We need a new robotic lawn mower that finds its lanes by RTK satellite positioning, for owners of large, rough, sloping gardens. We sell through dealers, about 2,000 a year, so a dealer must be able to change blades and battery with ordinary tools. It should climb 45 percent, run at 0.4 m/s or more, and keep all its wheels down when one front corner stands 50 mm higher than the other. I want a cut at least 220 mm wide, set from the screen anywhere between 25 and 60 mm, and 3.75 hours on a charge at 70 W average from a 25.9 V pack. It lives outdoors and gets hosed down, so IP45. Older gardens still have a perimeter wire, which it must read.

One person carries it, so 18 kg at most, and it ships on a half pallet: 750 long, 550 wide, 370 high. It must use our present dock, whose nose is 76 mm wide with its top 148 mm above the ground. The nose carries two sprung pins, 56 mm apart and 140 mm up, each pressing with 10 N and giving 8 A at up to 29.4 V. Safety follows EN 50636-2-107: it senses lifting and collisions, has a stop button on top, and the blades stand still within 2 s.

Parts and assembly should stay under 750 euros, and tooling has to pay off at this volume. We have our own lathes, mills, press brake and welding bay. Around us are foundries, extruders, plastic and rubber moulders, laser cutters, stampers, gear cutters, spring winders, platers, 3D printing bureaus and board assemblers.

---

**1. What the slope and the rough ground ask**

I plan for 15.8 kg, or 155 N. On 45 percent (24.2 degrees) the slope pulls back with 64 N, and I allow 14 N for rolling in grass. On wheels of 128 mm radius that is 78 × 0.128 / 2 = 5.0 N m per wheel. Other cases are a collision at full speed, being picked up by one end, a hose jet and the dock's push.

**2. Two driven wheels and two casters**

Four driven wheels would grip better downhill. But two more gearmotors add 2 × 0.99 kg, and they are among the dearest parts. Turning would also scrub the lawn. The cost aim settles it: two driven wheels at the rear steer by their speed difference, and two casters carry the nose.

**3. A body that rolls in the middle**

A rigid body on four contacts lifts one of them on uneven ground. A single front caster avoids that but gives a narrow stance. I split the mower into a rear unit (drive, battery, main board) and a front unit (cutter, casters, bumper), joined by a passive pivot along the mower.

- It rolls 10 degrees each way. Over the casters' 320 mm spacing that is 56 mm.
- The cutter sits in the front unit, so it rolls with the casters and stays parallel to the ground under them.
- The stainless pivot is 25 mm outside and 19 inside. It runs in two acetal bushes whose middles are 21 mm apart.
- Picked up by one end, the joint sees an estimated 14 N m. That is 670 N per bush, or 2.2 MPa on 25 × 12 mm.
- Two ribs behind each seat lead this moment into the battery bay and the chassis's side walls.
- Four leads pass through the bore, so no cable shows outside.

**4. Wheels and gearmotors inside 550 mm**

Each gearmotor lies in line with its wheel. The two motors end 46 mm apart in the middle, and the whole stays 474 wide.

- The bought unit has a 150:1 planetary gearbox and gives 8 N m rated, 15 peak, against the 5.0 needed. At 33 rpm the mower does 0.45 m/s.
- A turned aluminium flange holds the gearbox, a 6802 bearing and the shaft seal.
- Each wheel has two EPDM tyres, 69 mm wide together, with side pockets 5 mm deep for grip. A clamp ring with eight screws squeezes each bead by 1 mm, and this friction carries the torque.
- The rim is PA6-GF30 moulded round a brass hub with a 12 mm hexagon, since plastic alone would wear on the shaft's corners.

**5. A cutter that moves up and down by itself**

A single rigid blade hits stones hard. Six small blades swing on a 220 mm disc instead and cut 250 mm. At 3,000 rpm a 2.9 g blade pulls with 0.0029 × 0.105 × 314² = 30 N.

The whole motor rises and falls in a sealed cup; tilting the deck would spoil the level cut. Two 8 mm rods guide it over 45 mm, from 20 to 65 mm cutting height. An M8 screw moves it at 3 mm/s. Its lead angle of about 3 degrees is well below the friction angle, so it holds without power. A rubber bellows closes the gap round the cup.

**6. Keeping the nose down, and knowing when it is lifted**

Each caster stem can drop 6 mm, and a magnet in it then leaves its Hall board. On a steep climb the nose gets light and could give a false alarm. Two 10 mm steel plates, 0.58 kg each, therefore lie low between the casters. I estimate that the stems stay loaded up to about 50 percent.

**7. Stopping at a hedge, a wall or a hand**

The bumper moves 22 mm on two posts. Its two springs rise together from 16 to 66 N and take 41 × 0.022 = 0.9 J. The mower carries 0.5 × 15.8 × 0.45² = 1.6 J and its two drive rotors, at 524 rad/s, 0.5 × 0.1 × 0.0102² × 524² = 1.4 J, so the motors must brake away the other 2.1 J.

The Hall switches of the bumper, casters and stop button are on only while their magnets are in place, so a lost magnet or broken wire also stops the mower. The disc holds an estimated 68 J. With 0.33 N m of motor braking it stops in 2 × 68 / (314 × 0.33) = 1.3 s. Polypropylene guards reach about 93 mm beyond the blade tips at each side.

**8. Dock, battery and water**

- The rear tunnel is 94 mm wide at its top, 82 between the bracket's feet and 151.5 high, so the dock's nose, 76 wide and 148 high, passes. Two stainless contacts, 56 mm apart, cover heights from 125 to 155 mm.
- The pack holds 25.9 × 10.35 = 268 Wh. It plugs in from below behind a hatch with four screws.
- Both units close on 2 mm EPDM sponge squeezed to 1.4. The round flanges seal with O-rings.
- The antenna needs open sky, so it sits in a pod on top, which brings the height to 325.
- Two coils in the front wings read the perimeter wire.
- The touchscreen and stop-button leads have different plugs, because both reach either socket.

**9. Making 2,000 a year**

- Shells, tub, chassis and covers: injection-moulded ASA, which stands sunlight. They need draft and even walls; slides form the side seats.
- Rims, disc, motor cup and handle grip: PA6-GF30, for stiffness.
- Tyres, bumper bellows and links: moulded EPDM.
- Forks, scrapers, contacts, handle rails and the lift plate: laser-cut stainless, bent where needed. 2,000 to 8,000 a year do not earn press tools.
- Blades: 12,000 a year plus spares do. They are stamped from 420 stainless, hardened and ground.
- Flanges, housing, pivot, stems and lift screw: turned.
- Shared moulds save tooling: one tyre used four times, one roller half four times, one mudguard and one bumper link for both sides.
- Bought: gearmotors, cutter and lift motors, bearings, seals, battery, screen, receiver, antenna and switches.

**10. Assembly and service**

1. Set inserts and terminals in the tub, then bolt in both drives from the sides and the joint housing in front.
2. Build the front unit: pivot, lift, cutter cup, bellows, guards, casters, plates, boards, bumper, cover with pod, then the disc.
3. Push the pivot into its housing and fit the crescent ring from above.
4. Fit the main board and plug in the harness. Close the rear shell, whose leads have loops that let it lift by 150 mm.
5. Add dock bracket and handle, contacts, battery and hatch, then the wheels.

Blades change with one screw and lock nut each, the battery with four screws, and a wheel with its cap and one bolt.

**11. Check against the brief**

- Size: met, about 660 × 474 × 325 mm against 750 × 550 × 370.
- Mass: met as planned, 15.8 kg against 18, with a handle at the rear.
- Speed: met, 0.45 m/s against 0.4.
- Climbing 45 percent: torque met, 5.0 against 8 N m. Grip, nose load and the tyres' clamping when wet are to be tested.
- Descending 45 percent: missed on wet turf, to be tested on dry. With the centre of mass estimated 98 mm ahead of the axle and 134 high, the drive wheels carry 43 percent of the weight and must hold 41, a grip of about 0.95. The cause is having only two driven wheels, and it stays open: the buyer has yet to be asked whether the limits below will do, or else the front wheels must be driven too. Steep parts, those above 25 percent, are therefore mown across the slope, and only when dry. There the casters swivel freely and hold nothing sideways, so the drive wheels, with 61 percent of the weight, hold 0.41 sideways and, to keep the nose from swinging downhill, 0.41 × 98 / 397 = 0.10 each lengthwise. That needs a grip of at least 2 × √(0.205² + 0.10²) / 0.61 = 0.75, to be tested on dry turf. The control, still to be written, must enforce this by the slope that the main board measures. It opens steep parts only 4 hours after the rain pins are dry, and for the dew only from 11 to 18 o'clock; both are first settings, to be tested. Up to 25 percent the nose may point downhill, as the drive wheels then carry 54 percent and need a grip of only 0.24 / 0.54 = 0.44, to be tested on wet turf, as these parts stay open in the wet. On steeper parts the control turns the mower nose uphill and backs it down at 0.1 m/s with the disc stopped: nose uphill, the drive wheels carry about 80 percent and need a grip of only 0.41 / 0.80 = 0.51, to be tested on wet turf, as rain may catch the mower up there. Backing down also asks for sensing at the tail, which is still open (see EN 50636-2-107 below).
- Uneven ground: met, 56 mm against 50.
- Cut: met, 250 mm wide against 220, 20 to 65 mm high against 25 to 60.
- Running time: met by only 2 percent, 268 / 70 = 3.8 h against 3.75, with a new pack used to the end at the stated 70 W. Once ageing has taken 3 percent it misses, so a larger pack and its bay must still be worked out; the real draw is to be tested.
- IP45: to be tested. The caster bushes open downward and have no seal; each must get one.
- Dock: met on sizes; contact wear and heating at 8 A are to be tested.
- RTK: receiver and antenna fitted, lane keeping to be tested.
- Perimeter wire: coils fitted, reception to be tested.
- EN 50636-2-107 and the 2 s stop: missed for collisions at the tail, as the bumper covers only the front. Before release, a sensor has to be worked out that covers the handle, the dock bracket and the backs of both wheels, lets the dock's nose pass and brings its lead into the tub without a leak. The model doesn't have it. The rest is to be tested, with the disc's stop at 1.3 s by estimate.
- Dealer service: met, with ordinary tools.
- Cost: not costed, so not shown. Parts and assembly have to be summed against 750 euros, and the tooling against 2,000 a year, before any mould is ordered. Two driven wheels, shared moulds and laser-cut sheet serve it.

design.py (build123d, millimetres) builds the pieces and their assembly, and ends with product, the parts list, where each made piece names the folder of its shop programs. Its other words: bodies: what moves as one, the first standing still; joins: how the copies of a body hold; joints: a tree, each at 0 in the pose drawn; stops: copies that meet at the end of a range; couples: gears, screws, belts and cables; rolls: how it runs on the floor; springs: their two ends; cables: drawn only; order: each copy with the way it comes from, and how far; show: about six seconds of the product at work; along: threaded on before the wire is fixed; slings: cloth or cord fast to two bodies; yearly: how many are made in a year; spec: the ratings, loads, sizes and flows of such a product; drives: what moves each axis; tools: tool points with their payload. Part 1 of 4:

FILE: design.py
"""Articulated robotic lawn mower with twin-tread drive wheels and an RTK pod.

Pieces are drawn with X forward, Y to the left and Z up; the large mouldings have their origin
on the ground under the drive axle. AHEAD turns the whole mower to face -y.
"""
import math
from functools import cache

from build123d import *

AHEAD = Rot(0, 0, -90)
SIDES = (1, -1)  # left, right
WALL, THIN, DRAFT, CORE_DRAFT = 3, 2.5, 1.5, 0.5
BOSS, PILOT, CLEAR = 8, 3.1, 4.5  # for 3.9 thread-forming screws and M4
SMALL_BOSS, SMALL_PILOT, SMALL_CLEAR = 6, 2.3, 3.4  # for 2.9 thread-forming screws and M3
INSERT_HOLE, INSERT_LONG = 5.6, 8  # for M4 heat-set inserts, whose knurl is 6.3 across
GASKET, GASKET_GAP = 2, 1.4  # self-adhesive closed-cell EPDM sponge, free and squeezed
SEAL, CORD, CORD_GROOVE = 1, 1.5, 1.15  # bonded seal under a screw; O-ring cord and its face groove
LEAD_IN, LEAD_ANGLE, LEAD_ROUND = 2, 18, 0.5  # the mouth of a bore that an O-ring is pushed into: length, angle, radius of both edges


def both(half):
    """A whole outline of (x, y, corner radius) from its left half, listed from front to rear."""
    return half + [(x, -y, r) for x, y, r in reversed(half) if y]


def rect(x0, x1, y0, y1, r=0):
    return [(x1, y0, r), (x1, y1, r), (x0, y1, r), (x0, y0, r)]


def centred(size, r=0):
    return rect(-size[0] / 2, size[0] / 2, -size[1] / 2, size[1] / 2, r)


def pairs(spots):
    return [(x, side * y, *rest) for x, y, *rest in spots for side in SIDES]


def polar(r, angle):
    return r * math.cos(math.radians(angle)), r * math.sin(math.radians(angle))


def circle_of(r, count, start=0):
    return [polar(r, start + k * 360 / count) for k in range(count)]


def tan(angle):
    return math.tan(math.radians(angle))


# Drive wheels
WHEEL_R, WHEEL_Y, TREAD_WIDE, TREAD_GAP = 128, 198.5, 34.5, 2
SCALLOPS, SCALLOP_DEEP, SCALLOP_LONG = 24, 5, 19
TYRE_BORE, BEAD_SQUEEZE = 189.6, 1  # stretched over the rim; the clamp ring presses each bead narrower by so much
RIM_R, RIM_HALF, DISH_R, RIM_WEB = 97, 23.5, 79, -3
RING_R, RING_THICK, RING_SEAT, RING_PITCH_R = 102, 5, 2.5, 91
RING_SCREWS = circle_of(RING_PITCH_R, 8)
HUB_R, HUB_TOP, HUB_FLOOR, HUB_FOOT, HEXAGON = 25, 17, 6.5, -21.5, 12
BRASS_D, BRASS_FOOT, BRASS_TOP, BRASS_BORE, WHEEL_WASHER = 22, -22.5, HUB_FLOOR + WALL, 12.05, 3  # the brass hub that the rim is moulded round
BRASS_GROOVES = [(19.5, z, z + 3) for z in (-15, -1)]  # root, from, to
WHEEL_COVER_R, WHEEL_COVER_Z, WHEEL_COVER_THICK, WHEEL_COVER_SCREWS = 93.9, -22, 2, circle_of(58, 4)
CATCH_R, CATCH_HALF, BARB = 20.5, 3, 0.6  # the hub cap's two catches
WHEEL_TURN = {1: 12, -1: 2}
GEARBOX_D, GEARBOX_LONG, MOTOR_LONG, GEARBOX_Y, GEARBOX_RATIO = 42, 58, 56, 137, 150
GEARBOX_SCREWS, FLANGE_SCREWS = circle_of(17.5, 4), circle_of(29, 4, 45)
FLANGE_D, FLANGE_THICK, SPIGOT_D, NOSE_D, NOSE_LONG, NOSE_SEAT = 68, 6, 46, 48, 16, 4

# Rear tub and shell
TUB_TOP, TUB_FLOOR, TUB_KEEL, TUB_SIDE, TUB_FRONT, TUB_BACK, TUB_RIM = 164, 105, 90, 146, 50, -152, 3.5
SHELL_FOOT = TUB_TOP + GASKET_GAP
SHELL_PLAN = both([(63, 150, 9), (-137, 150, 10), (-164, 110, 140), (-179, 72, 5), (-166, 72, 3), (-175, 0, 250)])
TUB_PLAN = both([(TUB_FRONT, 114, 10), (38, TUB_SIDE, 6), (-124, TUB_SIDE, 10), (TUB_BACK, 100, 30)])
ARCH_Z, ARCH_R, SHELF_X, SHELF_Z, SHELF_R, SHELF_SLOPE = 138, 139, 50, 202, 238, 15
BAY_PLAN, BAY_TOP, KEEL_BACK = rect(-135, -46, -106, 106, 6), 150, -41
HATCH_PLAN = rect(-138.5, -42.5, -110, 110, 8)
HATCH_GASKET, HATCH_GAP, HATCH_SEAT, HATCH_DEEP = 3, 2, 4.5, 11  # gasket free and squeezed; screws' seat and ribs' edge under the floor
BAY_INSERTS, BRACKET_INSERTS, RIM_INSERTS = pairs([(-131, 67), (-50, 67)]), pairs([(-145, 47)]), pairs([(-160, 9)])
KEEL_PANEL, KEEL_MARKS, FLOOR_MARKS = rect(-39, 22, -104, 104, 3), pairs([(-9, 99)]), pairs([(-124, 115), (-65, 115)])
FLOOR_POCKET = [(-72, 114, 1), (-78, 130, 2), (-112, 130, 2), (-118, 114, 1)]
FINS, FIN_Y, FIN_PITCH = 8, 74, 9.8
SHELL_SCREWS = pairs([(32, 98, 242), (-106, 128, 198), (-157, 88, TUB_TOP + 6)])  # x, y, height of the joint face
PLUG_Y, PLUG_SEAT, PLUG_BODY, PLUG_SCREW = 94, 161, (21, 13.5, 12.5), 15  # floating XT60 panel socket over the pack
BOARD_AT, BOARD_PLAN, BOARD_THICK, BOARD_HOLE = (-88, 0, 166), centred((96, 170), 2), 1.6, 3.2
BOARD_HOLES = pairs([(-30, 79), (30, 79), (0, 24)])
HALL_PITCH, HALL_SOCKET, HALL_ASIDE = 36, (-12.5, 0), 6.4  # between the holes; from the switches: the socket, the middle of the notch
HALL_PLAN = both([(HALL_ASIDE - 4.3, 4.3, 4), (9, 4.3, 1), (9, 22, 2), (-16, 22, 2)])
PACK_X, PACK_SIZE, PACK_PLAY = -90.5, (68, 204, 41.5), 1  # play on each side

# Lid, trim, stop button, display
HINGE_HOLE, GRIP_HOLE = 2.96, 2.97  # tight on 3 mm pins
LID_RISE, TRIM_RISE, HINGE_X, HINGE_Z, TAB_Y, LID_OPEN = 6, 2.7, 41, 274, (28, 52), 115
LID_PLAN = both([(-25, TAB_Y[0], 27), (44, TAB_Y[0], 3), (44, TAB_Y[1], 3), (30, TAB_Y[1], 1), (30, 70, 4), (-136, 70, 26), (-145, 26, 3), (-154, 22, 6)])
TRIM_PLAN = [(57, 73.5, 2), (57, 85, 2), (-146, 85, 36), (-156, 30, 2), (-147, 28.5, 2), (-138, 73.5, 27)]
TRIM_SCREWS = pairs([(20, 79.5, 266), (-70, 79.5, 246), (-146, 52, 201)])
TRIM_DIMPLES = [(42, 79.5), (-100, 79.5), (-146, 57)]
STOP_X, STOP_D, STOP_TOP, STOP_TRAVEL, WELL_D, WELL_FLOOR, SLEEVE_END, STOP_STEM = 4, 42, 286, 5, 52, 264, 254, 8
STOP_END, STOP_BOARD_X, STOP_BOARD_Z, STOP_WASHER, GLAND_D, GLAND_DEEP = 239, STOP_X - HALL_ASIDE, 244.5, 1.6, 10.6, 2
STEM_MAGNET, STOP_MAGNET = (5, 2), (5, 5)  # across, long
SWITCH_WELL, SWITCH_AT, SWITCH_HOLE, ROCKER_TILT = rect(-42, 6, 35, 59, 4), (-15, 47, WELL_FLOOR), (30, 13), 12  # the main switch lies under the lid
DRAINS = [(-40, -15, 0, WELL_FLOOR), (-147, -104, 13.5, 211), (-180, -158, 0, 203)]  # from x, to x, y, floor; they lead rain from the well to the rear
SCREEN_PLAN, SCREEN_AT, SCREEN_TILT = rect(-110, -36, -58, 58, 8), (-73, 0, 238), 34
RAIN_PINS, RAIN_FLOOR, LID_REST = pairs([(-154, 9)]), 203, (-128, 0, 213.5)

# Mudguards
GUARD_CENTRE, MUD_MIDDLE, MUD_SPAN, MUD_RIB_X, MUD_FOOT_Y = (6, 126), 27, 52, 67, 151
MUD_SCREWS, MUD_BOSS_D, MUD_BOSS_Y = [(-MUD_RIB_X, 102), (MUD_RIB_X, 102)], 9, 155.5  # driven from outside, behind the wheel

# Handle and dock bracket
HANDLE_X, HANDLE_Z, HANDLE_LIFT, RAIL_Y, RAIL_WIDE, RAIL_THICK = -177, 148, 45, 61, 13, 2.5
GRIP_FOOT, GRIP_UNDER, GRIP_TOP, RAIL_TOP, GRIP_PIN = 20, 39, 57, 44, 32  # above the handle's pivot
BRACKET_TOP, BRACKET_SIDE, BRACKET_BACK = TUB_TOP - TUB_RIM, 60, -188
CONTACTS, TERMINAL_D, TERMINAL_LONG, TERMINAL_TAPPED = pairs([(-160, 28)]), 6, 20, 8
TERMINAL_FOOT = BRACKET_TOP - WALL - 0.5  # proud of the bracket, so that the contact is clamped to brass alone
TERMINAL_TOP = TERMINAL_FOOT + TERMINAL_LONG
CONTACT_THICK, CONTACT_WIDE, CONTACT_BACK, CONTACT_FRONT, CONTACT_DROP, SPRING_WASHER = 1, 20, -12, 7, 32, 0.5

# Central joint
JOINT_Z, ROLL, JOINT_D, PIVOT_D, PIVOT_BORE, BUSH_D, HOUSING_D = 128, 10, 60, 25, 19, 28, 35
HOUSING_BACK, HOUSING_FACE, BUSH_FLANGE, PIVOT_END = 26, 59, 2, 19
JOINT_SCREWS, PIVOT_SINK, STOP_PIN_R, STOP_PIN_D, STOP_PIN_HOLE = circle_of(22.5, 4, 45), 9.2, 22, 6, 5.98
JOINT_RIB, JOINT_BOOT_ROOM = 2, 4  # the top edge of the ribs behind both seats; the room over the housing for the stretched boot
TUB_RIB_Y, TUB_RIB_HIGH, TUB_RIB_LOW, TUB_RIB_SLOPE = 19.8, 148, 114, (36, -10)  # the slope's ends in x
CHASSIS_RIB_Y, CHASSIS_RIB_HIGH, CHASSIS_RIB_ANGLE = 18, 151, 45

# Chassis and front cover
CHASSIS_TOP, CHASSIS_LEDGE, CHASSIS_FLOOR, WING_FLOOR, BELLY_FLOOR, CHASSIS_WALL = 158, 154, 122, 110, 72, 4
CHASSIS_BACK, CHASSIS_FRONT, WING_STEP = 66, 395, 300
COVER_FOOT = CHASSIS_LEDGE + GASKET_GAP
WINGS = [(366, 208, 26), (296, 208, 26), (293, 83, 62), (CHASSIS_BACK + 2, 83, 9)]
BASE_PLAN = both([(393, 0, 400), (385, 78, 40)] + WINGS)
NOSE_PLAN = both([(409, 0, 300), (404, 56, 11), (385, 78, 10)] + WINGS)
NOSE_UNDER = 184
DECK, SPINE = (185, 217.5, 1150), (140, 240, 1000)  # x and z of the crest, radius
SPINE_PLAN = both([(371, 63, 38), (75, 63, 8)])
BADGE_PLAN, BADGE_AT, BADGE_TILT = both([(36, 0, 120), (31, 44, 12), (-26, 32, 10), (-39, 0, 14)]), (318, 0, 230), 10
COVER_SCREWS = pairs([(104, 68, 186), (256, 68, 186), (360, 106, 176), (308, 185, 182)])  # x, y, height of the joint face
BELLY_PLAN, CHANNEL_PLAN, CHANNEL_FLOOR = rect(297, 372.5, -72.5, 72.5, 12), rect(320, 354, -116, 116, 6), ((72, 96), (120, 106))  # y and z
LIP_DRAINS = pairs([(CHASSIS_BACK + 1, 55), (150, 84), (376, 140)])  # they empty the slot between the lip and the cover
LABEL_PLAN, COVER_BAND = rect(373.5, 391.5, -23, 23, 5), 13
FRONT_TEETH = pairs([(375, 84), (382, 42)])
COILS = pairs([(346, 132)])
SENSOR_AT, SENSOR_PLAN, SENSOR_HOLES = (322, 0, 114), centred((32, 116), 2), pairs([(-10, 53), (10, 16)])
WEIGHTS, WEIGHT_THICK, WEIGHT_INSET, WEIGHT_HOLE = 2, 10, 7, 10  # steel plates in the belly keep the casters loaded on the steepest climb
WEIGHT_SCREWS, WEIGHT_WASHER, WEIGHT_FOOT = pairs([(335, 40)]), 2, BELLY_FLOOR + WALL
WEIGHT_TOP = WEIGHT_FOOT + WEIGHTS * WEIGHT_THICK
WEIGHT_BOSS_TOP = WEIGHT_TOP - 1.5  # short of the washers, so that the screws clamp the plates

# Pod
NECK_PLAN, NECK_FOOT, POD_FOOT, NECK_RIBS = both([(239, 52, 44), (80, 52, 22)]), 241, 269, 6
NECK_LOW, NECK_HIGH = NECK_FOOT - 0.5, POD_FOOT + 0.5  # the rubber neck is squeezed between cover and pod
POD_PLAN, POD_LEDGE, POD_CREST = both([(255, 66, 22), (71, 66, 22)]), (150, 300, 900), (150, 325, 480)
SLOPE_FOOT, SLOPE_HEAD = (292, 82, 241, 57, 22), (326, 100, 212, 39, 16)  # z, rear, front, half width, corner
POD_POSTS, POD_SCREWS, POD_HOLE = pairs([(104, 30), (208, 26)]), pairs([(85, 53), (241, 52)]), (98, 0)
POD_REBATE, POD_NOTCH_X = 1.25, 105  # the skirt's thickness beside the base
RECEIVER_AT, ANTENNA_AT, MODULE_Z = (138, 0), (198, 0), 282
RECEIVER_HOLES, ANTENNA_HOLES = pairs([(-24, 18), (24, 18)]), pairs([(0, 32)])

# Cutter and lift; the cutter is drawn at its greatest height
SPINDLE_X, CUT_R, CUT_HIGH, CUT_LOW = 176, 125, 65, 20
DISC_R, BLADE_R, BLADE_WIDE, BLADE_THICK = 110, 91, 18, 0.6
BLADE_PIVOTS = circle_of(BLADE_R, 6, 10)
HUB_SCREWS, HUB_Z, SHAFT_D = circle_of(13, 4, 45), 77, 10
CUP_R, CUP_FLOOR, CUP_TOP, EYE_LONG, CUTTER_D, CUTTER_LONG = 35, 98, 212, 32, 57, 68
CUP_FOOT, SPIGOT_FOOT, BOOT_CUFF, BOOT_FOLDS, BOOT_ROOT, BOOT_CREST = 90, 115, 7, 4, 38, 54  # the lift's bellows
CUTTER_SCREWS, ROD_Y, ROD_D, ROD_LONG, EYE_BORE = circle_of(20, 4, 45), 50, 8, 110, 8.2
ROD_X, CUP_RING = 200, 28  # the greased rods stand between spindle and lift screw, so that the cup cannot cock
LIFT_X, LIFT_PITCH, MODULE, GEAR_TEETH, PINION_TEETH = 238, 1.25, 1, 40, 20
LIFT_MOTOR_X = LIFT_X + MODULE * (GEAR_TEETH + PINION_TEETH) / 2
LIFT_FOOT, GEAR_Z, PLATE_Z, PLATE_THICK, LIFT_TOP = 126, 132, 143, 2.5, 219
PLATE_SCREWS, PLATE_PINS, PLATE_PIN_D, NUT_SCREWS = pairs([(0, 28), (46, 15)]), pairs([(17, 22)]), 4, pairs([(0, 10.5)])  # from the lift screw
LIFT_MAGNET_X, LIFT_BOARD_Z = 131, 221

# Blade guards
DOME_TOP, DOME_R, DOME_FOOT_R, SKIRT_FOOT, TOOTH_END, TEETH_X = 158, 151, 158, 60, 36, (180, 215, 249)
SHELF_PLAN = [(296, 56, 6), (296, 140, 6), (292, 184, 4), (277, 190, 8), (270, 211, 9), (200, 218, 300), (133, 216, 5), (133, 158, 10), (94, 147, 60), (66, 122, 8), (66, 56, 6)]
GUARD_SCREWS, TOE_PLAN = [(84, 78), (176, 78), (291, 82), (299, 156)], rect(124, 146, 214, 222, 1)  # the toe clears the tread by 4 at full roll
GUARD_RIBS, GUARD_RIB_LOW, GUARD_UNDER = (65.8, 83.4, 96.6, 114.2, 131.8), 104, CHASSIS_FLOOR - WALL  # angles about the spindle, between the rows of holes and behind the disc

# Casters
CASTER_X, CASTER_Y, TRAIL, ROLLER_R, ROLLER_WIDE, CASTER_DROP = 329, 160, 29, 46, 50, 6
FORK_TOP, FORK_HALF, FORK_THICK, FORK_BEND, EYE_R, SCRAPER_SCREW = 108, 40, 4, 4, 18, 14.5
SCRAPER_THICK, SCRAPER_WIDE, SCRAPER_ARMS = 1.5, 10, ((28, 35, 20), (-58, 45, 22))  # straight length, bend, tip
STEM_D, STEM_PLAY, BUSH_SEAT, TOWER_TOP, STEM_TOP, CASTER_BOARD_Z, CORE_R = 12, 0.15, 14, 150, 162.5, 164, 36

# Bumper
BUMPER_NOSE, BUMPER_R, BUMPER_DEEP, BUMPER_HALF, BUMPER_LOW, BUMPER_HIGH, CHIN_LOW = 469, 812, 27, 196, 114, 165, 76
BUMPER_Z, BUMPER_TRAVEL, POST_Y, POST_D, POST_BORE, POST_END, CARRIER_BACK = 137, 22, 23, 8, 9, 366, 438  # the bores leave the posts room to yaw
UNDER_SCREWS, UNDER_SEAT = pairs([(430, 180)]), BUMPER_LOW + 0.8
BUMPER_SCREWS, GUIDE_SCREW_Y, LINK_Y, LINK_LOW, LINK_HIGH = (75, 160), 38, 188, 130, 156
HOOK_REACH, HOOK_THICK, HOOK_SLACK = 7.5, 7, 0.3  # a link's front end hooks inward over the carrier
BELLOWS_OUTLINE, BELLOWS_FOLDS, FOLD_DEEP, BELLOWS_WALL, CUFF = rect(-51, 51, -18, 20, 7), 4, 4.5, 1.8, 3
BUMP_BOARD_AT, BUMP_MAGNET_DROP, GUIDE_RING = (362.5, 0, 120.5), 9, 14


def corners_of(points, inset=0, z=0):
    """Counter-clockwise corners (x, y, radius), moved inward by inset: place, radius, and start, middle and end of each arc."""
    corners = []
    for k, (x, y, *radius) in enumerate(points):
        here = Vector(x, y, z)
        u = (here - Vector(*points[k - 1][:2], z)).normalized()
        v = (Vector(*points[(k + 1) % len(points)][:2], z) - here).normalized()
        nu, nv = Vector(-u.Y, u.X), Vector(-v.Y, v.X)
        turn = math.atan2(u.cross(v).Z, u.dot(v))
        sense = math.copysign(1, turn)
        here += (nu + nv) * (inset / (1 + u.dot(v)))
        r = max(radius[0] - sense * inset, 0.4) if radius and radius[0] else 0
        reach = r * math.tan(abs(turn) / 2)
        centre = here - u * reach + nu * (sense * r)
        corners.append((here, r, here - u * reach, centre + (here - centre).normalized() * r if r else here, here + v * reach))
    return corners


def outline(points, inset=0, z=0):
    """The closed wire through those corners."""
    corners, edges = corners_of(points, inset, z), []
    for k, (_, r, start, middle, end) in enumerate(corners):
        if r:
            edges.append(Edge.make_three_point_arc(start, middle, end))
        edges.append(Edge.make_line(end, corners[(k + 1) % len(corners)][2]))
    return Wire(edges)


def drafted(points, z0, z1, draft=DRAFT, inset=0):
    """A prism that has its outline at z0 and narrows toward z1."""
    if not draft:
        return Solid.extrude(Face(outline(points, inset, z0)), (0, 0, z1 - z0))
    return Solid.make_loft([outline(points, inset, z0), outline(points, inset + abs(z1 - z0) * tan(draft), z1)], ruled=True)


def turned(profile, angle=360):
    """A body of revolution about Z from corners (r, z, radius)."""
    return Solid.revolve(Plane.XZ * Face(outline(profile)), angle, Axis.Z)


def across(profile, y0, y1):
    """A side outline of corners (x, z, radius), drawn out along Y."""
    return Solid.extrude(Plane.XZ.offset(-y0) * Face(outline(profile)), (0, y1 - y0, 0))


def pin(start, way, length, d, draft=0):
    """A round post or hole that is d across at its start and narrows along its way."""
    plane = Plane(start, z_dir=way)
    if draft:
        return Solid.make_cone(d / 2, d / 2 - length * tan(draft), length, plane)
    return Solid.make_cylinder(d / 2, length, plane)


def post(x, y, z0, z1, d, draft=0):
    return pin((x, y, z0), (0, 0, z1 - z0), abs(z1 - z0), d, draft)


def block(x0, x1, y0, y1, z0, z1):
    return Solid.make_box(abs(x1 - x0), abs(y1 - y0), abs(z1 - z0), Plane((min(x0, x1), min(y0, y1), min(z0, z1))))


def barrel(crest, off=0):
    """What lies under an arch across the mower, less off."""
    x, z, r = crest
    return Solid.make_cylinder(r - off, 600, Plane((x, -300, z - r), x_dir=(0, 0, -1), z_dir=(0, 1, 0)))


def rounded(body, radius, keep):
    """The body with its sharp edges filleted where keep holds for their middles."""
    body, normals = body.solid(), {}
    for face in body.faces():
        for edge in face.edges():
            if keep(edge @ 0.5):
                normals.setdefault(edge, []).append(face.normal_at(edge @ 0.5))
    return body.fillet(radius, [edge for edge, both_sides in normals.items() if both_sides[0].get_angle(both_sides[-1]) > 25])


FORWARD = Plane((0, 0, 0), x_dir=(0, 1, 0), z_dir=(1, 0, 0))  # outlines (y, z) drawn out along X


# ---------------------------------------------------------------- rear unit
MUD_PLACE = Pos(GUARD_CENTRE[0], 0, GUARD_CENTRE[1]) * Rot(0, -MUD_MIDDLE, 0)
MUD_HOLES = [(MUD_PLACE * Pos(x, 0, z)).position for x, z in MUD_SCREWS]
SCREEN_PLACE = Pos(SCREEN_AT) * Rot(0, -SCREEN_TILT, 0)


@cache
def crown(off):
    """The arch over the axle and the conical shelf behind it, less off."""
    height = lambda r: SHELF_Z - off + (SHELF_R - r) * tan(SHELF_SLOPE)
    shelf = Pos(SHELF_X, 0, 0) * turned([(0, 150), (290, 150), (290, height(290)), (140, height(140)), (0, height(140))])
    side = block(-230, 100, -160, 160, 155, 300)
    body = (barrel((0, ARCH_Z + ARCH_R, ARCH_R), off) & side) + (shelf & block(-230, -60, -160, 160, 155, 300))
    return rounded(body, 14 + off, lambda p: -125 < p.X < -90 and abs(p.Y) < 159 and p.Z > 180)


@cache
def shell_form(off):
    """The rear shell's outer body, or with off the room inside it."""
    body = drafted(SHELL_PLAN, SHELL_FOOT, 300, inset=off) & crown(off)
    strip = rect(30.6, 62.4, -72.5, 72.5, 3)
    tabs = [rect(26, HINGE_X + 5.4, *sorted((side * (TAB_Y[0] - 0.8), side * (TAB_Y[1] + 0.8))), 1) for side in SIDES]
    with BuildPart() as form:
        add(rounded(body, 3 - off, lambda p: p.Z > 190) if off < 1 else body)
        add(drafted(strip, 240, 300, inset=off + 1.6) & crown(off - LID_RISE))  # hinge strip
        add([*[drafted(tab, 290, HINGE_Z - 6 - off, 1, -off) for tab in tabs],
             post(STOP_X, 0, 290, WELL_FLOOR - off, WELL_D + 2 * off, 2),
             drafted(SCREEN_PLAN, 290, 190, 1, -off) & SCREEN_PLACE * block(-100, 100, -100, 100, -off, 100),
             drafted(SWITCH_WELL, 290, WELL_FLOOR - off, 1, -off),  # it drains into the screen's pocket
             drafted(rect(-162, -143, -20, 20, 5), 230, RAIN_FLOOR - off, 2, -off),  # finger well
             *[drafted(rect(x0, x1, y - 2.2, y + 2.2, 1), z + 24, z - off, 1, -off) for x0, x1, y, z in DRAINS],
             *[post(x, y, z - off, 290, SMALL_BOSS + 0.8 + 2 * off, -0.8) for x, y, z in TRIM_SCREWS]], mode=Mode.SUBTRACT)
    return form.part


HANDLE_LEDGE = both([(-165, 52, 3), (-181, 52, 3), (-186, 0, 200)])


def mudguard_pilots(side):
    return [pin((p.X, side * MUD_BOSS_Y, p.Z), (0, -side, 0), 11.2, PILOT, CORE_DRAFT) for p in MUD_HOLES]


def make_rear_shell():
    board_posts = pairs([(STOP_BOARD_X, HALL_PITCH / 2)])
    with BuildPart() as shell:
        add(shell_form(0))
        add([drafted(HANDLE_LEDGE, SHELL_FOOT, HANDLE_Z + GRIP_UNDER), post(*LID_REST[:2], LID_REST[2] + 7, LID_REST[2] + 3, 7, -3),
             *[pin((p.X, side * MUD_BOSS_Y, p.Z), (0, -side, 0), 9, MUD_BOSS_D, -0.5) for p in MUD_HOLES for side in SIDES]])
        add([shell_form(WALL), drafted(HANDLE_LEDGE, SHELL_FOOT, HANDLE_Z + GRIP_UNDER - WALL, inset=WALL) - drafted(SHELL_PLAN, SHELL_FOOT - 1, 200, -1, 0.2)], mode=Mode.SUBTRACT)
        add([*[post(x, y, z, 290, BOSS, -0.5) & crown(1.5) for x, y, z in SHELL_SCREWS],
             *[drafted(rect(HINGE_X - 3, HINGE_X + 3, *sorted((side * (TAB_Y[1] + 2), side * 69.5))), HINGE_Z - 4, 280, -1) & crown(1 - LID_RISE) for side in SIDES],
             *[drafted(rect(p.X - 3.5, p.X + 3.5, *sorted((side * 142.5, side * 149))), p.Z - 3.5, 290, -0.5) & shell_form(WALL / 2) for p in MUD_HOLES for side in SIDES],  # these close the mudguards' screw holes
             post(STOP_X, 0, SLEEVE_END, WELL_FLOOR - 1, STOP_STEM + 5, -1),
             *[post(x, y, STOP_BOARD_Z, WELL_FLOOR - 1, SMALL_BOSS, -0.5) for x, y in board_posts]])
        add([*[post(x, y, z, z + 31, PILOT, CORE_DRAFT) & crown(WALL) for x, y, z in SHELL_SCREWS],
             post(STOP_X, 0, SLEEVE_END, WELL_FLOOR, STOP_STEM + 0.35, -CORE_DRAFT), post(STOP_X, 0, WELL_FLOOR, WELL_FLOOR - GLAND_DEEP, GLAND_D),
             *[post(x, y, STOP_BOARD_Z, STOP_BOARD_Z + 16, SMALL_PILOT, CORE_DRAFT) for x, y in board_posts],
             *[hole for side in SIDES for hole in mudguard_pilots(side)],
             Pos(SWITCH_AT) * drafted(centred(SWITCH_HOLE), 0, -WALL, 0, -0.1),
             *[pin((HINGE_X, side * 73, HINGE_Z), (0, -side, 0), 22, HINGE_HOLE) for side in SIDES],
             *[post(x, y, z, z - 4, SMALL_CLEAR) for x, y, z in TRIM_SCREWS],
             *[post(x, y, RAIN_FLOOR, RAIN_FLOOR - 4, SMALL_CLEAR) for x, y in RAIN_PINS],
             drafted(rect(SCREEN_AT[0] - 6, SCREEN_AT[0] + 6, -14, 14, 3), 225, 250, 1)], mode=Mode.SUBTRACT)
    return shell.part


def lid_form(off):
    return drafted(LID_PLAN, 200, 300, 0.5, off - 0.5) & crown(off - LID_RISE)


def make_lid():
    with BuildPart() as lid:
        add(lid_form(0))
        add(drafted(rect(-160, 27, -80, 80), 190, 300, 0) & lid_form(THIN), mode=Mode.SUBTRACT)
        add(crown(-0.4), mode=Mode.SUBTRACT)
        add(post(*LID_REST[:2], LID_REST[2] + 7, LID_REST[2] + 9, 5, -3))
        ribs = [drafted(rect(-152, -138, y - 0.9, y + 0.9, 0.8), 215, 230, 0) for y in range(-16, 17, 4)]
        add([(rib & crown(-LID_RISE - 0.9)) - crown(1 - LID_RISE) for rib in ribs])  # finger tab
        add([pin((HINGE_X, side * 54, HINGE_Z), (0, -side, 0), 23, 3.2) for side in SIDES], mode=Mode.SUBTRACT)
    return lid.part


@cache
def make_left_trim():
    with BuildPart() as trim:
        add(drafted(TRIM_PLAN, 200, 300, 0.6, -0.4))
        add(crown(-TRIM_RISE), mode=Mode.INTERSECT)
        add(crown(-0.3), mode=Mode.SUBTRACT)
        add([post(x, y, 200, 290, 3) - crown(0.6 - TRIM_RISE) for x, y in TRIM_DIMPLES], mode=Mode.SUBTRACT)
        for x, y, z in TRIM_SCREWS[::2]:
            add(post(x, y, z, 290, SMALL_BOSS, -0.5) & crown(-1.5))
            add(post(x, y, z, z + 9.8, SMALL_PILOT, 1), mode=Mode.SUBTRACT)
    return trim.part


def make_right_trim():
    with BuildPart() as trim:
        add(make_left_trim().mirror(Plane.XZ))
    return trim.part


def make_stop_button():
    """Origin on top of the cap."""
    r, skirt, stem = STOP_D / 2, WELL_FLOOR + STOP_TRAVEL - STOP_TOP, STOP_END - STOP_TOP
    with BuildPart() as button:
        add(turned([(0, 0), (0, -THIN), (r - 2.5, -THIN), (r - 2, skirt), (r, skirt), (r - 0.5, 0, 2.5)]))
        add(post(0, 0, stem, -1, STOP_STEM - 0.3, -CORE_DRAFT))
        add([post(0, 0, stem, -THIN, 4.2, CORE_DRAFT), post(0, 0, stem, stem + STOP_MAGNET[1], STOP_MAGNET[0] + 0.1)], mode=Mode.SUBTRACT)  # core and magnet's seat
    return button.part


def mud_band(off, rib=False):
    """The mudguard's section swept about its own Y axis, filled toward that axis."""
    if rib:
        section = [(0, MUD_FOOT_Y), (153 - off, MUD_FOOT_Y), (153 - off, 172, 60), (149 - off, 224), (0, 224)]
    else:
        section = [(0, 140), (147 - off, 140), (147.5 - off, 215, 70), (138 - off, 244), (0, 244)]
    return Rot(-90, 0, 0) * Rot(0, 0, 90) * turned(section)


def mudguard_holes():
    """Sockets for the shell's bosses, screw holes, and the pockets that hollow the arms from the shell's side."""
    face = Plane.XZ.offset(1 - MUD_FOOT_Y)
    holes = [pin((x, MUD_BOSS_Y, z), (0, -1, 0), 6, MUD_BOSS_D + 0.3, -1) + pin((x, MUD_BOSS_Y, z), (0, 1, 0), THIN, CLEAR) for x, z in MUD_SCREWS]
    corner = lambda x: (x, math.sqrt(150.5 ** 2 - x * x), 1)
    return holes + [face * drafted([(x - 4.6, z + 7, 1), (x + 4.6, z + 7, 1), corner(x + 4.6), corner(x - 4.6)], 0, -9, 1) for x, z in MUD_SCREWS]


def make_mudguard():
    """Origin at the centre of its arc, Z through its middle."""
    with BuildPart() as guard:
        add(mud_band(0) & block(-160, 160, 158, 237, 60, 160))
        for side in SIDES:  # rounded ends
            end = Rot(0, side * MUD_SPAN, 0) * Rot(0, 90 - side * 90, 0)
            keep = drafted([(0, 157, 27), (0, 238, 25), (-60, 238), (-60, 157)], -170, 170, 0)
            add(end * (block(-28, 80, 140, 250, -170, 170) - keep), mode=Mode.SUBTRACT)
        ribs = [rect(side * MUD_RIB_X - 8, side * MUD_RIB_X + 8, MUD_FOOT_Y - 9, 214, 7.5) for side in SIDES]
        add([drafted(rib, 110, 150, 0.8) & mud_band(0, True) for rib in ribs])
        add(mud_band(THIN), mode=Mode.SUBTRACT)
        add([drafted(rib, 110, 150, 0.8, THIN) & mud_band(THIN, True) & block(-99, 99, 162, 230, 0, 160) for rib in ribs], mode=Mode.SUBTRACT)
        for x, z in MUD_SCREWS:  # arms down to the shell's side
            add(drafted(rect(x - 7, x + 7, MUD_FOOT_Y, MUD_FOOT_Y + 10.5), z - 7, 150, -0.5) & mud_band(1, True))
            add(across([(x + 4.6, z - 8), (x + 4.3, z + 4.3, 4.2), (x - 4.3, z + 4.3, 4.2), (x - 4.6, z - 8)], MUD_BOSS_Y + THIN, MUD_FOOT_Y + 12), mode=Mode.SUBTRACT)  # room for the head
        add(mudguard_holes(), mode=Mode.SUBTRACT)
    return guard.part


def tower(x, y, z, off):
    """A screw's well, from underneath up to its joint face."""
    return post(x, y, z - WALL + off * WALL / THIN, 60, 9.4 + 2 * off, -0.6)


@cache
def tub_form(off):
    """The rear tub's outer body below its rim, or with off the room inside it."""
    with BuildPart() as form:
        add(drafted(TUB_PLAN, TUB_TOP, TUB_KEEL + off, 1, off))
        add(across([(-200, 80), (KEEL_BACK + 1 + off, 80), (KEEL_BACK + off, TUB_FLOOR + off), (-200, TUB_FLOOR + off)], -160, 160), mode=Mode.SUBTRACT)
        add(drafted(BAY_PLAN, TUB_FLOOR - 1, BAY_TOP + off, 1, -off), mode=Mode.SUBTRACT)
        add(drafted(rect(-36, 16, -19, 19, 3), TUB_KEEL - 1, TUB_KEEL + 8 + off, 3, -off), mode=Mode.SUBTRACT)  # ribbed channel
        add([drafted([(x, side * y, r) for x, y, r in FLOOR_POCKET[::side]], TUB_FLOOR - 1, TUB_FLOOR + 10 + off, 3, -off) for side in SIDES], mode=Mode.SUBTRACT)
        add([tower(x, y, z, min(off, THIN)) for x, y, z in SHELL_SCREWS[:4]], mode=Mode.SUBTRACT)
    return form.part


def seat(half, low, high, radius=None):
    """The outline of a thickened wall with a round top."""
    return [(half + 1, low), (half, high, radius or half - 2), (-half, high, radius or half - 2), (-half - 1, low)]


MOTOR_SEAT, JOINT_SEAT, PIVOT_SEAT = seat(34, TUB_KEEL + 1, WHEEL_R + 34), seat(29, TUB_KEEL + 1, JOINT_Z + 29), seat(29, JOINT_Z - 31, CHASSIS_LEDGE + 1, 20)


def fin(y):
    """One fin under the rim, with a round lower end."""
    tip = (drafted(SHELL_PLAN, 0, 1, 0, 1.2) & block(-200, 0, y + math.copysign(1.6, y), math.copysign(200, y), 0, 1)).bounding_box().min.X
    side = across([(tip, TUB_TOP - 1), (tip + 2, TUB_FLOOR + 1, 12), (-120, TUB_FLOOR + 1), (-120, TUB_TOP - 1)], -160, 160)
    return drafted(rect(-190, -115, y - 1.6, y + 1.6), TUB_TOP, TUB_FLOOR, 0.6) & side


def tub_rib(side):
    """Takes the joint's pitching moment from its seat to the battery bay, past the wheel motor's end and under its lead."""
    back, front, (high_x, low_x) = KEEL_BACK - 4, TUB_FRONT - 9, TUB_RIB_SLOPE
    profile = [(back, TUB_KEEL), (front, TUB_KEEL), (front, TUB_RIB_HIGH), (high_x, TUB_RIB_HIGH), (low_x, TUB_RIB_LOW), (back, TUB_RIB_LOW)]
    rib = drafted(rect(back, front, -JOINT_RIB / 2, JOINT_RIB / 2), TUB_RIB_HIGH, TUB_KEEL, -CORE_DRAFT) & across(profile, -JOINT_RIB, JOINT_RIB)
    return Pos(0, side * TUB_RIB_Y) * rib & tub_form(WALL / 2)


def make_rear_tub():
    fins = [fin(y) for _, y in pairs([(0, FIN_Y + k * FIN_PITCH) for k in range(FINS)])]
    lip = drafted(SHELL_PLAN, TUB_TOP - 1, TUB_TOP + 5, 1, WALL + 0.4) - drafted(SHELL_PLAN, TUB_TOP - 1, TUB_TOP + 5, -1, WALL + 2.4)
    motor_seats = [across(MOTOR_SEAT, side * 130, side * (TUB_SIDE - 2)) & drafted(rect(-50, 50, *sorted((side * (GEARBOX_Y - 2), side * 170))), TUB_KEEL, TUB_TOP, 1) for side in SIDES]
    joint_seat = FORWARD * drafted(JOINT_SEAT, 30, TUB_FRONT - 2, 0) & drafted(rect(TUB_FRONT - 11, 80, -50, 50), TUB_KEEL, TUB_TOP, 1)
    columns = [rect(x - 5.1, x + 5.1, y - INSERT_HOLE, y + INSERT_HOLE, 3) for x, y in BAY_INSERTS]
    bay = drafted(BAY_PLAN, TUB_FLOOR - 1, BAY_TOP + 1, 1, -1)
    columns += [rect(PACK_X + x - 1.2, PACK_X + x + 1.2, *sorted((side * (PACK_SIZE[1] / 2 + PACK_PLAY + 0.4), side * 107))) for x in (-18, 18) for side in SIDES]  # these locate the pack
    rim_screws, board_posts = SHELL_SCREWS[4:], [(BOARD_AT[0] + x, y) for x, y in BOARD_HOLES]
    with BuildPart() as tub:
        add(tub_form(0))
        add([drafted(SHELL_PLAN, TUB_TOP, TUB_TOP - TUB_RIM, 2, 0.3), *[blade - bay for blade in fins], pin((TUB_FRONT, 0, JOINT_Z), (-1, 0, 0), 2, JOINT_D),
             *[drafted(rect(x + CONTACT_FRONT, TUB_BACK + 2, y - 1.5, y + 1.5), BRACKET_TOP + 1, TERMINAL_FOOT - CONTACT_DROP, 0.5) for x, y in CONTACTS],  # these take the dock's push on the contacts
             *[pin((0, side * TUB_SIDE, WHEEL_R), (0, -side, 0), 2, FLANGE_D - 4) for side in SIDES]])
        add(tub_form(WALL), mode=Mode.SUBTRACT)
        add([lip, *motor_seats, joint_seat, *[tub_rib(side) for side in SIDES],
             *[tower(x, y, z, THIN) & block(-200, 200, -200, 200, TUB_TOP - 5, z) for x, y, z in SHELL_SCREWS[:4]],
             *[drafted(rect(x - 1.2, x + 1.2, -20, 20), TUB_KEEL + 9, TUB_KEEL + 0.5) for x in range(-28, 12, 9)],
             *[post(x, y, z, TUB_TOP - 1, BOSS, -1) for x, y, z in rim_screws],
             *[drafted(column, TUB_FLOOR, BAY_TOP + 1, -0.5) for column in columns],
             *[post(x, y, TUB_FLOOR + 12, TUB_FLOOR + 1, 2 * INSERT_HOLE, -1) for x, y in BRACKET_INSERTS],
             *[post(x, y, BRACKET_TOP + 12, TUB_TOP - 1, 2 * INSERT_HOLE, -1) for x, y in RIM_INSERTS],
             *[post(x, y, BOARD_AT[2], BAY_TOP + 1, SMALL_BOSS, -1) for x, y in board_posts],
             *[post(PACK_X + k * PLUG_SCREW, PLUG_Y, PLUG_SEAT, BAY_TOP + 1, SMALL_BOSS, -0.5) for k in SIDES],
             *[post(x, y, TERMINAL_TOP, TUB_TOP - 1, 11, -1) for x, y in CONTACTS]])
        add([*[post(x, y, TUB_TOP - TUB_RIM, TUB_FLOOR, 8.6, -0.6) for x, y, z in rim_screws],
             *[tower(x, y, z, 0) for x, y, z in SHELL_SCREWS[:4]],
             *[block(-12, 12, side * TUB_SIDE, side * 152, 150, WHEEL_R + FLANGE_D / 2 + 0.4) for side in SIDES],  # room for the motor flange
             block(TUB_FRONT, CHASSIS_BACK, -12, 12, 150, JOINT_Z + JOINT_D / 2 + JOINT_BOOT_ROOM),  # room for the joint boot
             *[post(x, y, z, z - 11, CLEAR) for x, y, z in SHELL_SCREWS],
             *[post(x, y, BAY_TOP + WALL, TUB_FLOOR + 13, 6, 0.5) for x, y in BAY_INSERTS],
             *[post(x, y, TUB_FLOOR, TUB_FLOOR + INSERT_LONG + 1.5, INSERT_HOLE) for x, y in BAY_INSERTS + BRACKET_INSERTS],
             *[post(x, y, BRACKET_TOP, BRACKET_TOP + INSERT_LONG + 1.5, INSERT_HOLE) for x, y in RIM_INSERTS],
             drafted(KEEL_PANEL, TUB_KEEL, TUB_KEEL + 0.6, 0) - drafted(KEEL_PANEL, TUB_KEEL, TUB_KEEL + 0.6, 0, 1.2),
             *[post(x, y, z, z + 1.2, 3.5) for spots, z in ((KEEL_MARKS, TUB_KEEL), (FLOOR_MARKS, TUB_FLOOR)) for x, y in spots],
             *[post(x, y, BOARD_AT[2], BAY_TOP + WALL, SMALL_PILOT, CORE_DRAFT) for x, y in board_posts],
             *[post(x, y, TERMINAL_TOP, BRACKET_TOP, TERMINAL_D - 0.08) for x, y in CONTACTS],
             *[post(PACK_X + k * PLUG_SCREW, PLUG_Y, PLUG_SEAT, BAY_TOP + WALL, SMALL_PILOT, CORE_DRAFT) for k in SIDES],
             Pos(PACK_X, PLUG_Y) * drafted(centred(PLUG_BODY, 1), BAY_TOP, BAY_TOP + WALL, 0, -0.15),
             *[hole for holes in tub_side_holes() for hole in holes]], mode=Mode.SUBTRACT)
    return tub.part


def ring_bore(d, deep):
    """A cored bore that an O-ring seals in, with a rounded lead-in at its mouth."""
    r = lambda z: d / 2 - z * tan(CORE_DRAFT)
    mouth = r(LEAD_IN) + LEAD_IN * tan(LEAD_ANGLE)
    return turned([(0, -1), (mouth + LEAD_ROUND, -1), (mouth + LEAD_ROUND, 0), (mouth, 0, LEAD_ROUND), (r(LEAD_IN), LEAD_IN, LEAD_ROUND), (r(deep), deep), (0, deep)])

def flange_holes(centre, way, bore, screws, wall):
    """A flange's bore, the holes for its inserts, and the pockets that even out the thickened wall between them."""
    plane = Plane(centre, x_dir=Vector(0, 0, 1).cross(Vector(way)), z_dir=way)
    holes = [ring_bore(bore, 13)] + [post(u, v, 0, INSERT_LONG + 0.5, INSERT_HOLE) for u, v in screws]
    bosses = [post(0, 0, -2, 9, bore + 5, -1)] + [post(u, v, -2, 9, 2 * INSERT_HOLE, -1) for u, v in screws]
    pockets = Pos(0, -centre[2]) * drafted(wall, -1, 7.5, 1, THIN) - bosses
    return [plane * hole for hole in holes + list(pockets.solids())]


def tub_side_holes():
    sides = [flange_holes((0, side * TUB_SIDE, WHEEL_R), (0, -side, 0), SPIGOT_D + 0.3, FLANGE_SCREWS, MOTOR_SEAT) for side in SIDES]
    return sides + [flange_holes((TUB_FRONT, 0, JOINT_Z), (-1, 0, 0), HOUSING_D + 0.3, JOINT_SCREWS, JOINT_SEAT)]


REAR_GASKET, FRONT_GASKET, BATTERY_GASKET = (SHELL_PLAN, 0.6, WALL), (BASE_PLAN, -0.1, 2), (HATCH_PLAN, 0.2, 3.4)  # plan, outer and inner inset
POD_GASKET = (POD_PLAN, POD_REBATE + 0.3, WALL + 0.6)


def gasket(plan, outer, inner, thick=GASKET):
    with BuildPart() as ring:
        add(drafted(plan, 0, thick, 0, outer))
        add(drafted(plan, 0, thick, 0, inner), mode=Mode.SUBTRACT)
    return ring.part


def make_rear_gasket():
    return gasket(*REAR_GASKET)


def make_battery_gasket():
    return gasket(*BATTERY_GASKET, HATCH_GASKET)


def make_battery_cover():
    """Origin under the tub's floor; the pack lies on it. Its rim and ribs keep the gasket squeezed between the screws."""
    ribs = [rect(PACK_X + x - 1, PACK_X + x + 1, -109, 109) for x in (-16, 16)] + [rect(PACK_X - 47, PACK_X + 47, y - 1, y + 1) for _, y in pairs([(0, 19), (0, 57), (0, 77)])]
    seats = [post(x, y, -HATCH_SEAT - 1, 0, 11, -1) for x, y in BAY_INSERTS]
    with BuildPart() as cover:
        add([drafted(HATCH_PLAN, -HATCH_DEEP, -HATCH_GAP, 1, -0.15), drafted(HATCH_PLAN, -HATCH_GAP, 0, 3, 3.5)])
        add([drafted(HATCH_PLAN, -HATCH_DEEP, -HATCH_SEAT, 1, THIN), drafted(HATCH_PLAN, -HATCH_SEAT, -THIN, 3, 6) - seats], mode=Mode.SUBTRACT)
        add([drafted(rib, -HATCH_GAP - 0.2, -HATCH_DEEP, 1) for rib in ribs])
        add([post(x, y, 0, -HATCH_SEAT, CLEAR) for x, y in BAY_INSERTS], mode=Mode.SUBTRACT)
    return cover.part


BRACKET_PLAN = rect(BRACKET_BACK, TUB_BACK - 0.5, -BRACKET_SIDE, BRACKET_SIDE, 2)
BRACKET_ARCH = [(49, TUB_FLOOR - 4), (47, BRACKET_TOP - 9, 5), (-47, BRACKET_TOP - 9, 5), (-49, TUB_FLOOR - 4)]
CHEEK_Y, CHEEK_HOLE = RAIL_Y + 4.5, 13


def bracket_window(side):
    """The opening over a foot."""
    return drafted(rect(-162.4, -130, *sorted((side * 40.6, side * (BRACKET_SIDE - WALL + 0.1)))), TUB_FLOOR, BRACKET_TOP + 1, -CORE_DRAFT)


def pivot_hole(side):
    """The hole for the handle's screw, and the way to it through the cheek."""
    return pin((HANDLE_X, side * 100, HANDLE_Z), (0, -side, 0), 44, CLEAR) + pin((HANDLE_X, side * 100, HANDLE_Z), (0, -side, 0), 100 - CHEEK_Y, CHEEK_HOLE)


def make_dock_bracket():
    foot = TUB_FLOOR - WALL
    with BuildPart() as bracket:
        add(drafted(BRACKET_PLAN, foot, BRACKET_TOP, 0.5))
        for side in SIDES:
            y0, y1 = sorted((side * (BRACKET_SIDE - 2), side * (CHEEK_Y + 1.5)))
            add(drafted(rect(BRACKET_BACK + 0.3, HANDLE_X - RAIL_WIDE / 2 - 0.2, y0, y1), foot, HANDLE_Z - RAIL_WIDE / 2, 0.5))  # the rail's channel and stop
            add(drafted(rect(HANDLE_X + RAIL_WIDE / 2 + 0.2, HANDLE_X + 10.5, y0, y1), foot, HANDLE_Z + RAIL_WIDE / 2, 0.5))
            add(drafted(rect(BRACKET_BACK, HANDLE_X + 11, *sorted((side * CHEEK_Y, side * (CHEEK_Y + WALL))), 1), foot, BRACKET_TOP - 1, 0.5))  # outer cheek
        add(drafted(rect(BRACKET_BACK + WALL, -140, WALL - BRACKET_SIDE, BRACKET_SIDE - WALL), foot, BRACKET_TOP - WALL, 0.5), mode=Mode.SUBTRACT)
        add(FORWARD * drafted(BRACKET_ARCH, -195, -175, 0), mode=Mode.SUBTRACT)
        for x, y in BRACKET_INSERTS:
            y0, y1 = sorted((math.copysign(41, y), math.copysign(BRACKET_SIDE - 1, y)))
            add(drafted(rect(x - 17, x + 5.5, y0, y1, 2), foot, TUB_FLOOR, 2))
            add(bracket_window(math.copysign(1, y)), mode=Mode.SUBTRACT)
            add(post(x, y, foot, TUB_FLOOR, CLEAR), mode=Mode.SUBTRACT)
        for x, y in CONTACTS:  # a notch round each terminal, and two ribs that keep its contact from turning
            add(drafted(rect(x - 3.5, TUB_BACK + 5, y - 3.5, y + 3.5, 3.4), BRACKET_TOP, BRACKET_TOP - WALL, 0), mode=Mode.SUBTRACT)
            add([drafted(rect(x + CONTACT_BACK, x + 5, y + v - 1, y + v + 1), BRACKET_TOP - 1, TERMINAL_FOOT - 2, 1) for v in (-CONTACT_WIDE / 2 - 1.2, CONTACT_WIDE / 2 + 1.2)])
        add([post(x, y, BRACKET_TOP, BRACKET_TOP - WALL, CLEAR) for x, y in RIM_INSERTS], mode=Mode.SUBTRACT)
        add([pivot_hole(side) for side in SIDES], mode=Mode.SUBTRACT)
    return bracket.part


def make_charge_contact():
    """Origin at its screw, on the face that lies against its terminal."""
    t = CONTACT_THICK
    with BuildPart() as contact:
        add(across([(CONTACT_BACK, 0), (CONTACT_BACK, -t), (CONTACT_FRONT - t, -t, t), (CONTACT_FRONT - t, -CONTACT_DROP), (CONTACT_FRONT, -CONTACT_DROP), (CONTACT_FRONT, 0, 2 * t)], -CONTACT_WIDE / 2, CONTACT_WIDE / 2))
        add(post(0, 0, 0, -t, CLEAR), mode=Mode.SUBTRACT)
    return contact.part


GRIP_PLAN = both([(-1, 0, 240), (7, 69.5, 2), (-7, 69.5, 3), (-15, 0, 250)])
GRIP_COLLAR, GRIP_SEAM = 0.7, 49
GRIP_ARCH = [(55, GRIP_FOOT - 1), (53.5, GRIP_UNDER, 3), (-53.5, GRIP_UNDER, 3), (-55, GRIP_FOOT - 1)]


def make_handle_grip():
    """Origin on the handle's pivot."""
    with BuildPart() as grip:
        add(rounded(drafted(GRIP_PLAN, GRIP_FOOT, GRIP_TOP, 0.6), 1.2, lambda p: p.Z > GRIP_TOP - 1))
        add(drafted(GRIP_PLAN, GRIP_FOOT, GRIP_FOOT + 7, 0.6, -GRIP_COLLAR))
        add(FORWARD * drafted(GRIP_ARCH, -30, 30, 0), mode=Mode.SUBTRACT)
        add([block(-30, 30, side * GRIP_SEAM, side * (GRIP_SEAM + 1.2), GRIP_UNDER - 5, GRIP_TOP) - drafted(GRIP_PLAN, GRIP_FOOT, GRIP_TOP - 0.5, 0.6, 0.5) for side in SIDES], mode=Mode.SUBTRACT)
        add(drafted(GRIP_PLAN, GRIP_FOOT, GRIP_TOP - WALL, 0.6, WALL) & drafted(rect(-30, 30, -56.2, 56.2), GRIP_FOOT, GRIP_TOP, 0.6), mode=Mode.SUBTRACT)
        for side in SIDES:
            add(drafted(rect(-4.25, 4.25, *sorted((side * (RAIL_Y - 0.4), side * (RAIL_Y + RAIL_THICK + 0.4)))), GRIP_FOOT, GRIP_TOP - 4, CORE_DRAFT), mode=Mode.SUBTRACT)
            add(drafted(rect(-4.25, 4.25, *sorted((side * (RAIL_Y - 0.4), side * (RAIL_Y + RAIL_THICK + 2.6)))), GRIP_FOOT, GRIP_FOOT + 9, 2), mode=Mode.SUBTRACT)  # cores the collar
            add(pin((0, side * 70, GRIP_PIN), (0, -side, 0), 13.5, GRIP_HOLE), mode=Mode.SUBTRACT)
    return grip.part


RAIL_OUTLINE = [(RAIL_WIDE / 2, -HANDLE_LIFT - 6.5, 6.4), (RAIL_WIDE / 2, GRIP_FOOT), (4, GRIP_FOOT), (4, RAIL_TOP - 0.5, 1.5), (-4, RAIL_TOP - 0.5, 1.5), (-4, GRIP_FOOT), (-RAIL_WIDE / 2, GRIP_FOOT), (-RAIL_WIDE / 2, -HANDLE_LIFT - 6.5, 6.4)]
RAIL_SLOT = 6.3


def make_handle_rail():
    """Lies flat; origin where the pivot is when the handle is stowed."""
    with BuildPart() as rail:
        add(drafted(RAIL_OUTLINE, 0, RAIL_THICK, 0))
        with BuildSketch():
            with Locations((0, -HANDLE_LIFT / 2 + 0.5)):
                SlotCenterToCenter(HANDLE_LIFT + 0.7, RAIL_SLOT, rotation=90)
            with Locations((0, GRIP_PIN)):
                Circle(3.1 / 2)
        extrude(amount=RAIL_THICK, mode=Mode.SUBTRACT)
    return rail.part


HANDLE_PIN = [(2.1, 0), (3, 0), (3, 4), (5, 4), (5, 5.5), (2.1, 5.5)]


def make_handle_pin():
    with BuildPart() as sleeve:
        add(turned(HANDLE_PIN))
    return sleeve.part


# ---------------------------------------------------------------- drive wheels; Z is the axle, pointing outward
def scallops(grow=0):
    """The tread's pockets, open to the outer and to the inner side in turn."""
    floor, pockets = WHEEL_R - SCALLOP_DEEP, []
    for edge, way, start in ((TREAD_WIDE, -1, 0), (TREAD_GAP, 1, 180 / SCALLOPS)):
        shape = [(14, edge - way * 3), (6, edge + way * SCALLOP_LONG, 6), (-6, edge + way * SCALLOP_LONG, 6), (-14, edge - way * 3)][::way]
        pocket = FORWARD * drafted(shape, floor - grow, WHEEL_R + 1, 0, -grow)
        pockets.append([Rot(0, 0, start + k * 360 / SCALLOPS) * pocket for k in range(SCALLOPS)])
    return pockets


def make_tyre():
    """Origin in the wheel's middle plane."""
    with BuildPart() as tyre:
        add(turned([(TYRE_BORE / 2, -BEAD_SQUEEZE), (103, -BEAD_SQUEEZE), (104, 22, 2), (113, 26, 2), (115, TREAD_GAP), (WHEEL_R, TREAD_GAP), (WHEEL_R, TREAD_WIDE), (111, TREAD_WIDE, 5), (107.5, 31, 1), (104, 31, 1.5), (RING_R + 0.5, RIM_HALF), (TYRE_BORE / 2, RIM_HALF)]))
        add([pocket for row in scallops() for pocket in row], mode=Mode.SUBTRACT)
    return tyre.part


RIM_SECTION = [(0, HUB_FLOOR), (HUB_R - 3, HUB_FLOOR), (HUB_R - 2.7, RIM_WEB - WALL), (DISH_R + 1.8, RIM_WEB - WALL, 3), (DISH_R + WALL, RIM_HALF - WALL), (RIM_R - 3.4, RIM_HALF - WALL),
               (RIM_R - 2.6, -RIM_HALF - WALL), (RING_R, -RIM_HALF - WALL), (RING_R, -RIM_HALF), (RIM_R + 0.5, -RIM_HALF), (RIM_R - 0.1, RIM_HALF - 0.6), (RIM_R - 0.7, RIM_HALF), (DISH_R, RIM_HALF), (DISH_R - 1.2, RIM_WEB + 1, 2), (70, RIM_WEB + 1), (69.5, RIM_WEB),
               (HUB_R + 0.4, RIM_WEB, 2), (HUB_R - 0.2, HUB_TOP), (HUB_R - 3, HUB_TOP), (HUB_R - 3.1, HUB_FLOOR + WALL), (0, HUB_FLOOR + WALL)]
SPOKE_SECTION = [(0, HUB_FOOT + 1), (10, HUB_FOOT + 1), (DISH_R - 1, RIM_WEB - 6), (DISH_R - 1, RIM_WEB - 1), (HUB_R - 2, RIM_WEB - 1), (HUB_R - 2, HUB_FLOOR + 1), (0, HUB_FLOOR + 1)]


def hub_blank():
    return post(0, 0, BRASS_FOOT, BRASS_TOP, BRASS_D) - [groove(*sizes) for sizes in BRASS_GROOVES]


def make_wheel_hub():  # knurled between its grooves; the wheel bolt clamps it against the shaft's shoulder
    with BuildPart() as hub:
        add(hub_blank())
        add(drafted(circle_of(BRASS_BORE / math.sqrt(3), 6), BRASS_FOOT, BRASS_TOP, 0), mode=Mode.SUBTRACT)
    return hub.part


def make_wheel_rim():
    with BuildPart() as rim:
        add(turned(RIM_SECTION))
        add(post(0, 0, HUB_FOOT, HUB_FLOOR + 1, BRASS_D + 2 * WALL, -1))
        add([post(x, y, WHEEL_COVER_Z, RIM_WEB - 1, BOSS, -1) for x, y in WHEEL_COVER_SCREWS] + [post(x, y, RIM_WEB + 1, RIM_WEB - 1, 10, -10) for x, y in WHEEL_COVER_SCREWS])
        add([post(x, y, WHEEL_COVER_Z, RIM_WEB - 2, PILOT, CORE_DRAFT) for x, y in WHEEL_COVER_SCREWS], mode=Mode.SUBTRACT)
        spoke = drafted(rect(8, DISH_R, -1.3, 1.3), HUB_FLOOR + 1, HUB_FOOT, 0.6) & turned(SPOKE_SECTION)
        add([Rot(0, 0, 22.5 + 45 * k) * spoke for k in range(8)])
        boss = drafted([(RIM_R - 2, -3.7), (RIM_R - 2, 3.7), (RING_PITCH_R - 3.7, 3.7, 3.5), (RING_PITCH_R - 3.7, -3.7, 3.5)], RIM_HALF - 17, RIM_HALF - 1, -1)
        add([Rot(0, 0, math.degrees(math.atan2(y, x))) * boss for x, y in RING_SCREWS])
        add([post(x, y, RIM_HALF, RIM_HALF - 15, PILOT, CORE_DRAFT) for x, y in RING_SCREWS], mode=Mode.SUBTRACT)
        add(hub_blank(), mode=Mode.SUBTRACT)
        add([block(side * (CATCH_R - 2.7), side * (CATCH_R + 0.1), -CATCH_HALF - 0.4, CATCH_HALF + 0.4, HUB_FLOOR, HUB_TOP) for side in SIDES], mode=Mode.SUBTRACT)  # windows for the cap's catches
    return rim.part


def make_wheel_cover():
    """Closes the wheel's inner side; origin on the face that meets the rim's bosses."""
    r, bore, t = WHEEL_COVER_R, BRASS_D / 2 + 0.3, WHEEL_COVER_THICK
    with BuildPart() as cover:
        add(turned([(bore, -t), (r - 0.2, -t, 1), (r, 3), (r - t, 3), (r - t - 0.2, 0), (bore, 0)]))
        add([post(x, y, 0, -t, CLEAR) for x, y in WHEEL_COVER_SCREWS], mode=Mode.SUBTRACT)
    return cover.part


def make_clamp_ring():
    with BuildPart() as ring:
        add(turned([(DISH_R, 0), (RING_R, 0), (RING_R - 0.3, RING_THICK - 1, 0.8), (RING_R - 4, RING_THICK - 0.5), (DISH_R + 0.4, RING_THICK - 0.5, 1.5)]))
        add([post(x, y, RING_SEAT, RING_THICK, 8.2, -3) for x, y in RING_SCREWS], mode=Mode.SUBTRACT)
        add([post(x, y, 0, RING_SEAT, CLEAR) for x, y in RING_SCREWS], mode=Mode.SUBTRACT)
        add([post(x, y, RING_THICK, RING_SEAT, 2.5) for x, y in circle_of(RING_PITCH_R, 8, 22.5)], mode=Mode.SUBTRACT)
    return ring.part


def make_hub_cap():
    """Origin on the hub's rim. The barbs' backs slope at 45 degrees, so that it can be prised off."""
    r, ledge = HUB_R - 3.3, HUB_FLOOR - HUB_TOP
    catch = [(CATCH_R - 1.7, 3.5), (CATCH_R - 1.3, ledge - 3), (CATCH_R - 0.2, ledge - 3), (CATCH_R + BARB, ledge - BARB), (CATCH_R, ledge), (CATCH_R, 3.5)]
    with BuildPart() as cap:
        add(turned([(0, 2.7), (r - 2, 2.7), (r - 1.7, -6), (r - 0.6, -6), (r - 0.07, -5), (r, 0), (HUB_R - 2, 0), (HUB_R - 2.3, 5, 1.5), (HUB_R - 5, 5), (HUB_R - 5.4, 4.5), (0, 4.5)]))
        add(block(-HUB_R, HUB_R, -CATCH_HALF - 2, CATCH_HALF + 2, -7, 0), mode=Mode.SUBTRACT)
        leg = across(catch, -CATCH_HALF, CATCH_HALF) & drafted(rect(0, HUB_R, -CATCH_HALF, CATCH_HALF), 4, ledge - 4, 1)
        add([Rot(0, 0, turn) * leg for turn in (0, 180)])
    return cap.part


FLANGE_FOOT, BEARING_SEAT = GEARBOX_Y - TUB_SIDE, NOSE_LONG - 12  # from the tub's side
